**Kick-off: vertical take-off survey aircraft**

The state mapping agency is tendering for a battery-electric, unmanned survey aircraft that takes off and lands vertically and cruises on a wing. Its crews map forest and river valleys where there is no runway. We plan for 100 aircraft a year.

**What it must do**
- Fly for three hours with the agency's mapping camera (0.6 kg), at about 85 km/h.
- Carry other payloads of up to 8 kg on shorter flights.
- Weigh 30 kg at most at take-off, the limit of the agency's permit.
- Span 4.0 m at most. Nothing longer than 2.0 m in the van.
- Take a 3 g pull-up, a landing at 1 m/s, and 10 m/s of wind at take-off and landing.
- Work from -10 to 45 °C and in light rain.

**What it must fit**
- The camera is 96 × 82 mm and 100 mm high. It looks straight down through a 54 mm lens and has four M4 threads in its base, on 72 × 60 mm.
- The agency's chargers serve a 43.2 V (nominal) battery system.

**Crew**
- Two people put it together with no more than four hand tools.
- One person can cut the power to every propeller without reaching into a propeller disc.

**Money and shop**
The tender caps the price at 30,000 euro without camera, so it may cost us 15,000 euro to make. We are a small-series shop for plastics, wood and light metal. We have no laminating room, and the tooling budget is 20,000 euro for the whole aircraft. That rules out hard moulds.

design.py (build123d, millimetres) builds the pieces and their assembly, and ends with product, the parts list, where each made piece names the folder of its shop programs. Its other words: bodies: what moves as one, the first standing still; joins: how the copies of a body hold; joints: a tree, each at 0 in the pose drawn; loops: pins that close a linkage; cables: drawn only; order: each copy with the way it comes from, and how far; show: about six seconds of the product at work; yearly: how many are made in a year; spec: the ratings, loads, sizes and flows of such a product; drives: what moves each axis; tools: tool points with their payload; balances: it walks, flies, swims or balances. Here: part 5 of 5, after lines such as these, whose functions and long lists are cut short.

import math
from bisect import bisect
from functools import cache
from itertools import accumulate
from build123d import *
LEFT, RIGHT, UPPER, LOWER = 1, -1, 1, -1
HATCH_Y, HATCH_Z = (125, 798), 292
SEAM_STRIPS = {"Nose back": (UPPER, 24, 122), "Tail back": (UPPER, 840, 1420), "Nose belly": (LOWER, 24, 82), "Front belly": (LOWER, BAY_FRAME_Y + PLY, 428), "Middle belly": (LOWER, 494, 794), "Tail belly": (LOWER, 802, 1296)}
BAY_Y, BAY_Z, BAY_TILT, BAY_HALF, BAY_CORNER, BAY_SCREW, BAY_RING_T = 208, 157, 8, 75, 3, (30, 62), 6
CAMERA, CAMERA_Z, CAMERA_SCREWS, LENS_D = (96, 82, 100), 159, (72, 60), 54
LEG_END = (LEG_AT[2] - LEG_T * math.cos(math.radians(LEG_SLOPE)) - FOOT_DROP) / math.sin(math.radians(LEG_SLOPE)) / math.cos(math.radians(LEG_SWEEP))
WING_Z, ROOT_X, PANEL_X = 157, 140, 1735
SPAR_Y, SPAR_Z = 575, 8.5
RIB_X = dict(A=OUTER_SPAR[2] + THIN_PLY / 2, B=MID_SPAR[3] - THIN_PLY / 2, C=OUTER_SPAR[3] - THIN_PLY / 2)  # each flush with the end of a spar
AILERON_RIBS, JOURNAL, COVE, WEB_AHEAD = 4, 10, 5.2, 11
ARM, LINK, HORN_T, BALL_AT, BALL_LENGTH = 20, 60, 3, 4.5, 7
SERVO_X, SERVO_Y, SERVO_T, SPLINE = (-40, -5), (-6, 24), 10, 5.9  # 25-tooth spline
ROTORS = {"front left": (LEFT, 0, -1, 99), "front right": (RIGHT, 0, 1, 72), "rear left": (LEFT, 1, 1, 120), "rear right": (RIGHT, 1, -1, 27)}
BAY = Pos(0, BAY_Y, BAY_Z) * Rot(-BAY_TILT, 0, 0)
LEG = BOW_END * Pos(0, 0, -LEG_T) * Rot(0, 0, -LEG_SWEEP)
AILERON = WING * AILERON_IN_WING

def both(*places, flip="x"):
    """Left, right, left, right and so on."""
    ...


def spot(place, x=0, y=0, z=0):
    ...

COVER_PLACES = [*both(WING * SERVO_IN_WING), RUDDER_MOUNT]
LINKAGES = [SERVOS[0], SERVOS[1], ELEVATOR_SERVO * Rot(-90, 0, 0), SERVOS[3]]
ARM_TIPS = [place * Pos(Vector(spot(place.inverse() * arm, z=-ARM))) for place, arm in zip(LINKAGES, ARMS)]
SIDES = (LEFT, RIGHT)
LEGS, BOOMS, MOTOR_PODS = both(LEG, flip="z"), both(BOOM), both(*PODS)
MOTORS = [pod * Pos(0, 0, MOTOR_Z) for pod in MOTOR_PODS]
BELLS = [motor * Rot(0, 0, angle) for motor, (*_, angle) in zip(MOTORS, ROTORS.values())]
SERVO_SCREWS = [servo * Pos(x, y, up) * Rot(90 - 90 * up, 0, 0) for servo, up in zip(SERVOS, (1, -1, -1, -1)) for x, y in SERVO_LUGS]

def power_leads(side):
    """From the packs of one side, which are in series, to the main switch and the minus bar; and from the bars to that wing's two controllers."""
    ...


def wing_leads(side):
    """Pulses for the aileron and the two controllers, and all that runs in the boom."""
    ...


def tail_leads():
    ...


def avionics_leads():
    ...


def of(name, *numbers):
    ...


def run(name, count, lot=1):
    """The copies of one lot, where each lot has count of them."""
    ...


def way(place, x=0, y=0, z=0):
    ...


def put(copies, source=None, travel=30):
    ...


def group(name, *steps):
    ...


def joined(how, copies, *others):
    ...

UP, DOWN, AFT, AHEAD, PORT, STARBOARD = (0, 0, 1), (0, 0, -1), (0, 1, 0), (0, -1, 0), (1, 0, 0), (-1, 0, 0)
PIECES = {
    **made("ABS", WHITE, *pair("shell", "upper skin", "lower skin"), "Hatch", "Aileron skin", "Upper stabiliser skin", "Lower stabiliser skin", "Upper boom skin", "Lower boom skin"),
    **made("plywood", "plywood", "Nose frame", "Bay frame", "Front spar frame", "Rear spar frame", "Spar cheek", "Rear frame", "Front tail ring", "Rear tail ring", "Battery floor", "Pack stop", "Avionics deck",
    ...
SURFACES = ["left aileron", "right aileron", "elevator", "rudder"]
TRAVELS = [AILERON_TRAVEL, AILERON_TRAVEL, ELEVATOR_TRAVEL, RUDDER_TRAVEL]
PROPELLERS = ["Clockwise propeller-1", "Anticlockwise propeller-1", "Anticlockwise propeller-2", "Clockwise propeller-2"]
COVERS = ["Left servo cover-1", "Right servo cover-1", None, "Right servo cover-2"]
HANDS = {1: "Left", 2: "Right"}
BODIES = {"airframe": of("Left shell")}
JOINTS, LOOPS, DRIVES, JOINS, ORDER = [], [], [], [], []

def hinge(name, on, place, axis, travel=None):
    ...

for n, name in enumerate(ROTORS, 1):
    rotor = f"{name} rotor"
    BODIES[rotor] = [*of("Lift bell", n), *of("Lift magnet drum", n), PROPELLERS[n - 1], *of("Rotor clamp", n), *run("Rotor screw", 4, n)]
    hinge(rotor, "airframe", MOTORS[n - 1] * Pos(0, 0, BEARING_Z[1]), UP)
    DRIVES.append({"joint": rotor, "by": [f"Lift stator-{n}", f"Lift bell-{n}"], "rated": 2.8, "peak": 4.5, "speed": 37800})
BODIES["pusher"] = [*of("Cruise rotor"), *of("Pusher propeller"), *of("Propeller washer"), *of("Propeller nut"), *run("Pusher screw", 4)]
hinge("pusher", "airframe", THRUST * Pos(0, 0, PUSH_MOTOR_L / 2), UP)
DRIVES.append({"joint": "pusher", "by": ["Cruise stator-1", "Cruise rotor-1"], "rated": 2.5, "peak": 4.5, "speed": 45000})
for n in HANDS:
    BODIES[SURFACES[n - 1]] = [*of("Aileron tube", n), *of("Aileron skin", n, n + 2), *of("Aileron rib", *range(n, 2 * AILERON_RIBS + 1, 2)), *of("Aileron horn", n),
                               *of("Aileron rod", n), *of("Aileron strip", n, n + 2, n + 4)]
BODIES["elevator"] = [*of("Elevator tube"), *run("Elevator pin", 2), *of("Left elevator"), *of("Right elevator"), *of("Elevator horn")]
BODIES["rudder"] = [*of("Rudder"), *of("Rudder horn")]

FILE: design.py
for n, (name, travel, linkage, tip) in enumerate(zip(SURFACES, TRAVELS, LINKAGES, ARM_TIPS), 1):
    servo, link = f"{name} servo", f"{name} link"
    BODIES[name] += of("Link ball", n + 4) + of("Link screw", n + 4)
    BODIES[servo] = [f"{piece}-{n}" for piece in ("Servo output", "Servo arm", "Arm screw", "Link ball", "Link screw")]
    BODIES[link] = of("Link end", n, n + 4) + of("Pushrod", n) + of("Pushrod nut", n, n + 4)
    hinge(servo, "airframe", linkage * Pos(SERVO_X[1], 0, 0), PORT, travel)
    hinge(link, servo, tip * Pos(BALL_AT, 0, 0), PORT)
    hinge(name, "airframe", linkage * Pos(0, LINK, 0), PORT)
    LOOPS.append({"between": [link, name], "at": list(spot(tip, BALL_AT, LINK)), "axis": way(tip, 1)})
    DRIVES.append({"joint": servo, "by": [f"Servo case-{n}", f"Servo output-{n}"], "rated": 0.6, "peak": 1.1, "speed": 400})

# Fuselage: frames slot into each other, and the shells close round them
SHELLS = of("Left shell") + of("Right shell")
FRAMES = [f"{name}-1" for name in ("Nose frame", "Bay frame", "Front spar frame", "Rear spar frame", "Rear frame", "Front tail ring", "Rear tail ring")]
STRIPS = {side: [f"{name} strip-1" for name, (where, *_) in SEAM_STRIPS.items() if where == side] for side in (UPPER, LOWER)}
PADDED = [*FRAMES[1:2] * 2, *of("Pack stop") * 2, *run("Pack cheek", 2), *run("Trim cheek", 2), *of("Trim post")]
JOINS += [*joined("glue", SHELLS, FRAMES, *STRIPS.values(), *map(of, ("Battery floor", "Sill", "Bay ring", "Leg beam", "Leg saddle", "Tail block", "Nose cap", "Puck base", "Aerial base", "Button base", "Fin"))),
          *joined("glue", SHELLS[:1], SHELLS[1:]), *joined("glue", of("Battery floor"), FRAMES[1:3], of("Leg beam"), of("Pack stop"), of("Pack cheek", 1, 2)),
          *joined("glue", of("Avionics deck"), FRAMES[3:5], of("Trim post"), of("Data radio"), of("Backup supply")), *joined("glue", of("Sill"), FRAMES[:5], of("Avionics tray")),
          *joined("glue", of("Trim cheek", 1, 2), FRAMES[2:4], of("Pack stop"), of("Trim stop")), *([f"Pack pad-{n}", wall, "glue"] for n, wall in enumerate(PADDED, 1)),
          *(join for n in HANDS for join in joined("glue", of("Cheek brace", n), of("Battery floor"), of("Pack cheek", n), SHELLS[n - 1:n])),
          *(join for n in HANDS for join in joined("glue", of("Plug panel", n), FRAMES[2:4], of("Trim cheek", n), of("Pack socket", n, n + 2), of("Fuse holder", n))),
          *joined("glue", of("Spar cheek", 1, 2), FRAMES[2:4], of("Carry tube")),
          *joined("glue", of("Hatch"), of("Hatch frame"), of("Hatch former"), of("Seam tape")), *joined("glue", of("Hatch frame"), of("Hatch former"), of("Hatch gasket")),
          *joined("glue", of("Seam tape"), SHELLS[1:]), *joined("glue", of("Camera"), of("Lens gasket")),
          *joined("glue", of("Sill"), of("Tee nut", 1, 2)), *joined("press", of("Bay ring"), run("Bay insert", 4)),
          *joined("glue", of("Leg beam"), run("Nut plate", 2)), *joined("press", of("Tail block"), run("Tail insert", 2)), *joined("solder", of("Main switch"), of("Plus bar")),
          *joined("glue", of("Avionics tray"), of("Autopilot")), *joined("glue", of("Nose frame"), of("Airspeed sensor")),
          *joined("glue", of("Nose cap"), of("Pitot tube")), *joined("glue", of("Puck base"), of("Satellite receiver")), *joined("glue", of("Fin"), of("Tail block"), of("Hinge wire")),
          *joined("glue", of("Rudder"), of("Rudder horn")), *joined("tie", run("Strap", 2), of("Battery pack", 3, 4), of("Pack cheek", 1, 2)), *joined("tie", run("Trim strap", 2), of("Trim cheek", 1, 2)),
          *([f"Pack plug-{n}", f"Pack socket-{n}", "press"] for n in range(1, 5))]
ORDER += [
    group("main switch", put(of("Plus bar")), put(of("Main switch"), UP)),
    group("deck", put(of("Avionics deck")), put(of("Bus block"), UP), put(run("Block screw", 2), DOWN), put(["@main switch"], UP, 40), put(of("Minus bar"), UP),
          put(run("Bus screw", 4), UP), put(of("Trim post"), UP), put(of("Data radio") + of("Backup supply"), UP)),
    group("rear frame", put(of("Rear frame")), put(run("Standoff", 4), AHEAD), put(run("Standoff screw", 4), AFT), put(of("Power board"), AHEAD), put(run("Standoff screw", 4, 2), AHEAD)),
    group("trim well", put(of("Trim stop")), put(of("Trim cheek", 1), PORT), put(of("Trim cheek", 2), STARBOARD)),
    group("leg beam", put(of("Leg beam")), put(run("Nut plate", 2), UP)),
    group("sill", put(of("Sill")), put(of("Tee nut", 1, 2) + of("Avionics tray"), DOWN)),
    group("bay ring", put(of("Bay ring")), put(run("Bay insert", 4), way(BAY, z=1))),
    group("tail block", put(of("Tail block")), put(run("Tail insert", 2), UP)),
    group("aerial base", put(of("Aerial base")), put(of("Aerial socket"), UP), put(of("Aerial nut"), DOWN)),
    group("stop button", put(of("Button base")), put(of("Button nut"), UP), put(of("Stop button"), DOWN)),
    group("left shell", put(of("Left shell")), put(STRIPS[UPPER], DOWN, 10), put(STRIPS[LOWER], UP, 10)),
    put(of("Battery floor")), put(["@leg beam"], DOWN), put(of("Pack stop") + of("Pack cheek", 1, 2), UP), put(of("Bay frame"), AHEAD), put(of("Front spar frame"), AFT),
    put(of("Cheek brace", 1, 2), UP, 120), put(of("Spar cheek", 1, 2), AFT), put(of("Rear spar frame"), AFT), put(["@deck"], AFT),
    put(of("Trim floor"), UP, 110), put(run("Floor screw", 2), UP), put(["@trim well"], UP, 110), put(run("Plug panel", 2), UP, 60), put(run("Pack socket", 4) + run("Fuse holder", 2), UP),
    put(run("Pack pad", 9), UP, 110), put(["@sill"], UP), put(["@rear frame"], AFT), put(of("Nose frame"), AHEAD), put(of("Airspeed sensor"), AFT),
    put(["@left shell"], PORT, 280), put(["@bay ring"], STARBOARD, 220), put(of("Front tail ring") + of("Rear tail ring"), STARBOARD, 140), put(["@tail block"], STARBOARD, 100),
    put(["@aerial base"], STARBOARD, 80), put(["@stop button"], STARBOARD, 80), put(of("Right shell"), STARBOARD, 260), put(of("Nose cap"), AHEAD), put(of("Pitot tube"), AHEAD, 40),
    put(of("Puck base"), UP), put(of("Satellite receiver"), UP), put(of("Carry tube"), PORT, 290), put(of("Fin"), DOWN, 40), put(of("Aerial"), DOWN), put(of("Autopilot"), UP, 100),
    {"put": run("Trim strap", 2), "in_place": "threaded"}]

for n, hand in HANDS.items():
    out = (PORT, STARBOARD)[n - 1]
    JOINS += [*joined("glue", of(f"{hand} root block"), of(f"{hand} shell"), of("Carry tube"), of("Wing socket", n)), *joined("press", of(f"{hand} root block"), of("Lock insert", n)),
              *joined("glue", of("Leg", n), of("Foot", n))]
    ORDER += [put(of(f"{hand} root block"), out, 60), put(of("Wing socket", n), out), put(of("Lock insert", n), UP)]
ORDER += [group("legs", put(of("Leg bow")), *(step for n, strut in zip(HANDS, both(LEG)) for step in (
              put(of("Leg", n), way(strut, z=-1)), put(of("Leg bolt", n, n + 2), way(strut, z=1)), put(of("Leg nut", n, n + 2), way(strut, z=-1)), put(of("Foot", n), way(LEGS[n - 1], 1))))),
          put(of("Leg saddle"), DOWN), put(["@legs"], DOWN), put(run("Bow screw", 4), DOWN, 40)]


def arming(n):
    return [put(of(name, n), way(LINKAGES[n - 1], 1), 10) for name in ("Servo arm", "Arm screw")]


def linking(n):
    return [put(names, way(LINKAGES[n - 1], 1), 12) for names in ([f"@{SURFACES[n - 1]} link"], of("Link screw", n, n + 4))]


# Servos go in on their covers; the linkages are made up to length beforehand
for n, (name, cover, tip) in enumerate(zip(SURFACES, COVERS, ARM_TIPS), 1):
    inward = way(SERVO_SCREWS[2 * n - 1], z=1)
    ORDER.append(group(f"{name} link", put(of("Pushrod", n)), put(of("Pushrod nut", n), way(tip, y=-1), 14), put(of("Pushrod nut", n + 4), way(tip, y=1), 14),
                       put(of("Link end", n) + of("Link ball", n), way(tip, y=-1), 12), put(of("Link end", n + 4) + of("Link ball", n + 4), way(tip, y=1), 12)))
    if cover:
        ORDER += [group(f"{name} servo", put(of("Servo case", n) + of("Servo output", n)), *arming(n)),
                  group(f"{name} cover", put([cover]), put([f"@{name} servo"], inward), put(run("Servo screw", 2, n), inward, 10))]

# Wings: each rib goes on a spar as far as its end, the skins are bonded over them in their jig, and the foam is poured in through the root rib
for n, hand in HANDS.items():
    side, out, back = hand.lower(), (PORT, STARBOARD)[n - 1], (STARBOARD, PORT)[n - 1]
    along, boom, servo = way(both(AILERON, flip="z")[n - 1], 1), BOOMS[n - 1], COVER_PLACES[n - 1]
    skins, rib = of(f"{hand} upper skin") + of(f"{hand} lower skin"), {key: of(f"Wing rib {key}", n) for key in RIB_X}
    root, boom_rib, aileron_ribs = of("Root rib", n), of(f"{hand} boom rib"), of("Aileron rib", *range(n, 2 * AILERON_RIBS + 1, 2))
    hangers, plates, bushes, strips = of("Aileron hanger", n, n + 2), of("Boom plate", n, n + 2), of("Front boom bush", n) + of("Rear boom bush", n), of("Aileron strip", n, n + 2, n + 4)
    JOINS += [*joined("glue", skins, root, boom_rib, *rib.values(), of("Rear web", n), of("Pivot block", n), of(f"{hand} wing tip"), of(f"{hand} wing strip"), of(f"{hand} wing core")),
              *joined("glue", skins[:1], skins[1:]), *joined("glue", of(f"{hand} wing core"), of("Root spar", n), of("Middle spar", n), of("Outer spar", n)),
              *joined("glue", of("Root spar", n), root, plates, boom_rib, of("Spar bush", n)), *joined("glue", of("Incidence pin", n), root, plates, boom_rib),
              *joined("glue", of("Middle spar", n), of("Spar bush", n), rib["A"], rib["B"]), *joined("glue", of("Outer spar", n), *rib.values()),
              *joined("glue", root, of("Lock lug", n), of("Wing plug", n)), *joined("glue", boom_rib, of("Wing socket", n + 2), plates, bushes), *joined("glue", skins[1:], of(f"{hand} servo frame")),
              *joined("glue", of("Aileron tube", n) + of("Aileron rod", n), aileron_ribs, of("Aileron horn", n)), *joined("glue", of("Aileron skin", n, n + 2), aileron_ribs, strips),
              *joined("glue", of("Aileron horn", n), aileron_ribs[:1]), *joined("glue", of("Rear web", n), hangers), *joined("glue", of("Aileron skin", n), of("Aileron skin", n + 2))]
    ORDER += [group(f"{side} aileron", put(of("Aileron tube", n)), *(put([name], along, 800) for name in of("Aileron horn", n) + aileron_ribs[:2] + hangers + aileron_ribs[2:] + of("Aileron rod", n)),
                    put(strips, AHEAD), put(of("Aileron skin", n), UP), put(of("Aileron skin", n + 2), DOWN)),
              group(f"{side} boom rib", put(boom_rib), put(bushes + of("Wing socket", n + 2), way(boom, z=-1)), put(plates[:1], back), put(plates[1:], out)),
              group(f"{side} wing", put(of("Root spar", n)), put([f"@{side} boom rib"], out, 130), put(root, back), put(of("Incidence pin", n), back, 390),
                    put(of("Lock lug", n), out), put(of("Wing plug", n), back), put(of("Spar bush", n), out, 100), put(of("Middle spar", n), out, 100), put(of("Joiner buffer", n), back, 380),
                    put(rib["A"], out, 350), put(rib["B"], out), put(of("Outer spar", n), out, 350), put(rib["C"], out), put(of("Rear web", n), AFT),
                    put(skins[1:], DOWN, 50), put(of(f"{hand} wing strip"), UP, 40), put(of(f"{hand} servo frame"), UP, 40), put(of("Pivot block", n), UP), put(skins[:1], UP, 50),
                    {"put": of(f"{hand} wing core"), "in_place": "poured"},
                    {"put": [f"@{side} aileron"], "path": [[(JOURNAL + 2) * v for v in along], [0, 40, 0]]}, put(of(f"{hand} wing tip"), out),
                    put([f"@{side} aileron cover"], way(servo, z=-1)), put(run("Cover screw", 4, n), way(servo, z=-1), 10), *linking(n))]

# Booms: posts and motor arms are bonded to the tube with epoxy, in one jig, and the skins closed round them. Controllers and motors go in through the wells, and come out that way
for n, motor in enumerate(MOTORS, 1):
    JOINS += [*joined("glue", of("Motor arm", n), of("Pod former", n)), *joined("press", of("Lift controller", n), run("Controller plug", 2, n))]
    ORDER.append(group(f"motor arm {n}", put(of("Motor arm", n)), put(of("Pod former", n), way(motor, z=-1), 40)))
    ORDER.append(group(f"controller {n}", put(of("Lift controller", n)), put(of("Controller plug", 2 * n - 1), way(motor, y=1), 10)))
    ORDER.append(group(f"lift motor {n}", put([f"Lift {part}-{n}" for part in ("stator", "winding", "bell", "magnet drum")] + of("Lift bearing", n, n + 4)),
                       put(of("Motor plate", n), way(motor, z=-1)), put(run("Lift motor screw", 4, n), way(motor, z=-1))))


def powering(n):
    motor = MOTORS[n - 1]
    return [{"put": [f"@controller {n}"], "path": [way(motor, y=-76), way(motor, z=6), way(motor, y=-22), way(motor, z=50)]}, put(run("Heat plate screw", 2, n), way(motor, z=-1)),
            {"put": of("Controller plug", 2 * n), "path": [way(motor, y=-28), way(motor, z=50)]},
            put([f"@lift motor {n}"], way(motor, z=1)), put(run("Plate washer", 4, n), way(motor, z=-1)), put(run("Plate screw", 4, n), way(motor, z=-1), 40)]


for n, hand in HANDS.items():
    side, up, down = hand.lower(), way(BOOMS[n - 1], z=1), way(BOOMS[n - 1], z=-1)
    skins, strips, posts = of("Upper boom skin", n) + of("Lower boom skin", n), of("Left boom strip", n) + of("Right boom strip", n), of("Boom post", n, n + 2)
    JOINS += [*joined("glue", of("Boom spar", n), posts, of("Motor arm", n, n + 2), of("Boom former", n, n + 2), of("Boom plug", n)),
              *joined("glue", skins, of("Pod former", n, n + 2), of("Boom former", n, n + 2), strips), *joined("glue", skins[:1], skins[1:])]
    ORDER += [group(f"{side} lower boom skin", put(skins[1:]), put(strips, up, 20)),
              group(f"{side} boom", put(of("Boom spar", n)), put(of("Boom former", n), AHEAD, 70), put(of("Boom former", n + 2), AFT, 70), put(posts + of("Boom plug", n), up),
                    put([f"@motor arm {n}"], down, 40), put([f"@motor arm {n + 2}"], down, 40), put([f"@{side} lower boom skin"], down, 50), put(skins[:1], up, 50), *powering(n), *powering(n + 2))]

# Tail
STAB_SKINS = of("Upper stabiliser skin") + of("Lower stabiliser skin")
JOINS += [*joined("glue", STAB_SKINS, of("Stabiliser block"), *(run(f"Stabiliser {name}", 2) for name in ("web", "end rib", "strip", "core")), of("Left stabiliser tip"), of("Right stabiliser tip")),
          *joined("glue", of("Stabiliser spar"), of("Stabiliser block"), run("Stabiliser core", 2), of("Stabiliser end rib", 1, 2)),
          *joined("glue", of("Elevator tube"), of("Left elevator"), of("Right elevator"), run("Elevator pin", 2)), *joined("glue", of("Right elevator"), of("Elevator horn")),
          *([f"Stabiliser web-{n}", f"Elevator hanger-{n}", "glue"] for n in HANDS), *joined("glue", STAB_SKINS[:1], STAB_SKINS[1:])]
ORDER += [group("right elevator", put(of("Right elevator")), put(of("Elevator horn"), PORT), put(of("Elevator hanger", 2), AHEAD)),
          group("left elevator", put(of("Left elevator")), put(of("Elevator hanger"), AHEAD)),
          group("stabiliser", put(of("Stabiliser block")), put(of("Stabiliser spar") + of("Elevator tube"), PORT, 480), put(["@right elevator"], STARBOARD, 400), put(["@left elevator"], PORT, 400),
                put(run("Elevator pin", 2), UP), *(step for n, out in ((1, PORT), (2, STARBOARD)) for step in (put(of("Stabiliser web", n), UP), put(of("Stabiliser end rib", n), out))),
                put(STAB_SKINS[:1], UP), put(run("Stabiliser strip", 2), DOWN), put(STAB_SKINS[1:], DOWN), {"put": run("Stabiliser core", 2), "in_place": "poured"},
                put(of("Left stabiliser tip"), PORT), put(of("Right stabiliser tip"), STARBOARD)),
          group("rudder", put(of("Rudder")), put(of("Rudder horn"), STARBOARD)),
          group("cruise motor", put(of("Cruise stator") + of("Cruise winding") + of("Cruise rotor")), put(of("Motor mount"), AHEAD), put(run("Cruise motor screw", 4), AHEAD, 40)),
          group("camera", put(of("Camera")), put(of("Lens gasket"), DOWN)),
          group("payload", put(of("Bay cover")), put(["@camera"], UP, 40), put(run("Camera washer", 4), DOWN, 40), put(run("Camera screw", 4), DOWN, 40)),
          group("hatch", put(of("Hatch frame")), put(of("Hatch former"), UP), put(of("Hatch gasket"), DOWN), put(of("Hatch"), UP, 90)),
          put(["@rudder"], AFT), put(of("Hinge wire"), DOWN, 200), put(["@rudder cover"], STARBOARD), put(run("Cover screw", 4, 3), STARBOARD, 10), *linking(4),
          put(of("Cruise controller"), STARBOARD), put(run("Controller screw", 2), STARBOARD),
          {"put": of("Servo case", 3) + of("Servo output", 3), "path": [[21, 0, 0], [0, 0, 24], [0, 90, 0]]}, put(run("Servo screw", 2, 3), UP, 70), *arming(3),
          put(["@cruise motor"], AFT), put(of("Mount screw", 1, 2), PORT), put(of("Mount screw", 3, 4), STARBOARD),
          {"put": ["@payload"], "path": [way(BAY, z=-30), [0, 0, -120]]}, put(run("Bay screw", 4), way(BAY, z=-1), 40)]

# In the field: wings, booms, stabiliser and propellers while nothing is live; then packs and hatch; the main switch is closed last
ORDER.append(put(of("Wing joiner"), PORT, 660))
for n, hand in HANDS.items():
    up, down = way(BOOMS[n - 1], z=1), way(BOOMS[n - 1], z=-1)
    ORDER += [put([f"@{hand.lower()} wing"], (PORT, STARBOARD)[n - 1], 380), put(of("Wing lock screw", n), UP), put([f"@{hand.lower()} boom"], down),
              put(of("Boom washer", n, n + 2), up), put(of("Boom screw", n, n + 2), up, 40)]
ORDER += [put(["@stabiliser"], UP), put(run("Stabiliser screw", 2), UP), *linking(3)]
for n, bell in enumerate(BELLS, 1):
    up = way(bell, z=1)
    ORDER += [put([PROPELLERS[n - 1]], up), put(of("Rotor clamp", n), up), put(run("Rotor screw", 4, n), up)]
ORDER += [put(of("Pusher propeller"), AFT, 40), put(of("Propeller washer"), AFT), put(of("Propeller nut"), AFT), put(run("Pusher screw", 4), AFT),
          {"put": run("Strap", 2), "in_place": "threaded"}, *(put(of("Battery pack", n), UP, 230) for n in range(1, 5)), put(run("Pack plug", 4), UP, 130),
          {"put": ["@hatch"], "turn": {"at": [0, HATCH_Y[0], 323], "axis": [1, 0, 0], "angle": 20}, "from": [0, 1, 1], "travel": 60}, put(run("Hatch screw", 2), UP, 70), put(of("Seam tape"), STARBOARD)]


def spinning(turns):
    return {f"{name} rotor": 360 * turns * hand for name, (_, _, hand, _) in ROTORS.items()}


def steering(share):
    return {f"{name} servo": share * travel for name, travel in zip(SURFACES, TRAVELS)}


product = {
    "name": "Fixed-wing VTOL survey aircraft",
    "yearly": 100,
    "pieces": PIECES,
    "bodies": BODIES,
    "joins": JOINS,
    "joints": JOINTS,
    "loops": LOOPS,
    "drives": DRIVES,
    # Loading, for 30 kg at most and a centre of mass at y = 560 to 590, which is 28 to 39% of the mean chord and within 60 of the rotors' centre:
    #   four packs: from 0.2 to 2.2 kg of payload with all in the front well, up to 4 kg with one of them in the trim well, up to 4.3 kg with two there
    #   one string of two packs: from 2.8 to 4.6 kg with both in the front well, up to 6.4 kg with one in the trim well, up to 8 kg with both there
    "tools": [{"on": "Bay cover-1", "at": [0, BAY_Y, CAMERA_Z], "payload_kg": 8}],
    "balances": True,  # it flies

    # Rails
    #   43.2 V (50.4 V full), 130 A in hover, 420 A for seconds with all five motors at their peak: two strings of two packs, each pack with its own fuse,
    #     through the anti-spark plugs and 8 AWG to the main switch, which measures the current, and on to the bus bars; every joint on the bus is soldered;
    #     with a heavy payload one string flies alone, so each string's packs, plugs and leads carry the whole hover current; the autopilot then caps all drives together at 300 A, and at 150 A after 10 s
    #   43.2 V for the electronics: taken ahead of the main switch, through a 7.5 A fuse beside each string's socket and 18 AWG, on the left to the power board, on the right to the backup supply
    #   7.4 V, two of 5 A, from the power board: one for the left aileron and elevator servos, one for the right aileron and rudder servos
    #   12 V, 3 A, from the power board: camera and data radio
    #   5 V, 3 A, twice, from the power board and from the backup supply: autopilot, which feeds receiver and airspeed sensor; the board also feeds the current sensor
    # Drives and sensors
    #   each lift motor, 33 A in hover and 80 A peak: its controller in the boom, by three 12 AWG phase leads and a plug; each controller: a plug, and its own 10 AWG pair from the bus bars through the root and boom connectors
    #   cruise motor, 100 A peak: the 115 A controller in the tail, by three 10 AWG phase leads; the controller: an 8 AWG pair from the bus bars
    #   nine pulse lines: autopilot, pulse lead, power board, then the two wing looms and three tail leads to five controllers and four servos; no drive has an encoder or a brake
    #   receiver, airspeed sensor, radio and the camera's shutter: a lead each to the autopilot; pitot: two hoses; aerial: a coaxial lead to the radio; current sensor: a lead to the power board
    #   stop: the button under the nose, outside all five discs, or the radio's stop command through the autopilot's lead, opens the main switch and leaves all five controllers dead;
    #     a resistor across the button makes the stop lead a loop, whose voltage the autopilot reads through its own lead to the switch: it starts no motor while the loop is broken,
    #     but a break in flight leaves the switch as it is. The safety switch on the receiver takes the pulses away
    "cables": [cable for side in SIDES for cable in power_leads(side) + wing_leads(side)] + tail_leads() + avionics_leads(),
    "order": ORDER,
    "show": [{"move": steering(1), "seconds": 0.6}, {"move": steering(-1), "seconds": 0.8}, {"move": steering(0), "seconds": 0.6},
             {"move": spinning(4), "seconds": 1.5, "steady": True},
             {"move": {**spinning(8), "pusher": -1440}, "seconds": 1.5, "steady": True},
             {"move": {**steering(0.5), "pusher": -3240}, "seconds": 1.5, "steady": True}],
    "spec": {"size": [3600, None, None], "grams": 24100, "volts": 43.2, "run_hours": 3,
             "loads": [{"on": "Lift stator-1", "newtons": 140, "way": UP}, {"on": "Cruise stator-1", "newtons": 100, "way": AHEAD},  # full thrust
                       {"on": "Middle spar-1", "newtons": 300, "way": UP, "at": [1100, SPAR_Y, WING_Z + SPAR_Z]},  # the outer wing's lift at 3 g and 30 kg
                       {"on": "Camera-1", "newtons": 235, "way": DOWN}, {"on": "Leg-1", "newtons": 450, "way": UP, "at": spot(LEG, LEG_END)}]},  # a landing at 1 m/s, with 8 kg of payload and 30 kg in all
}
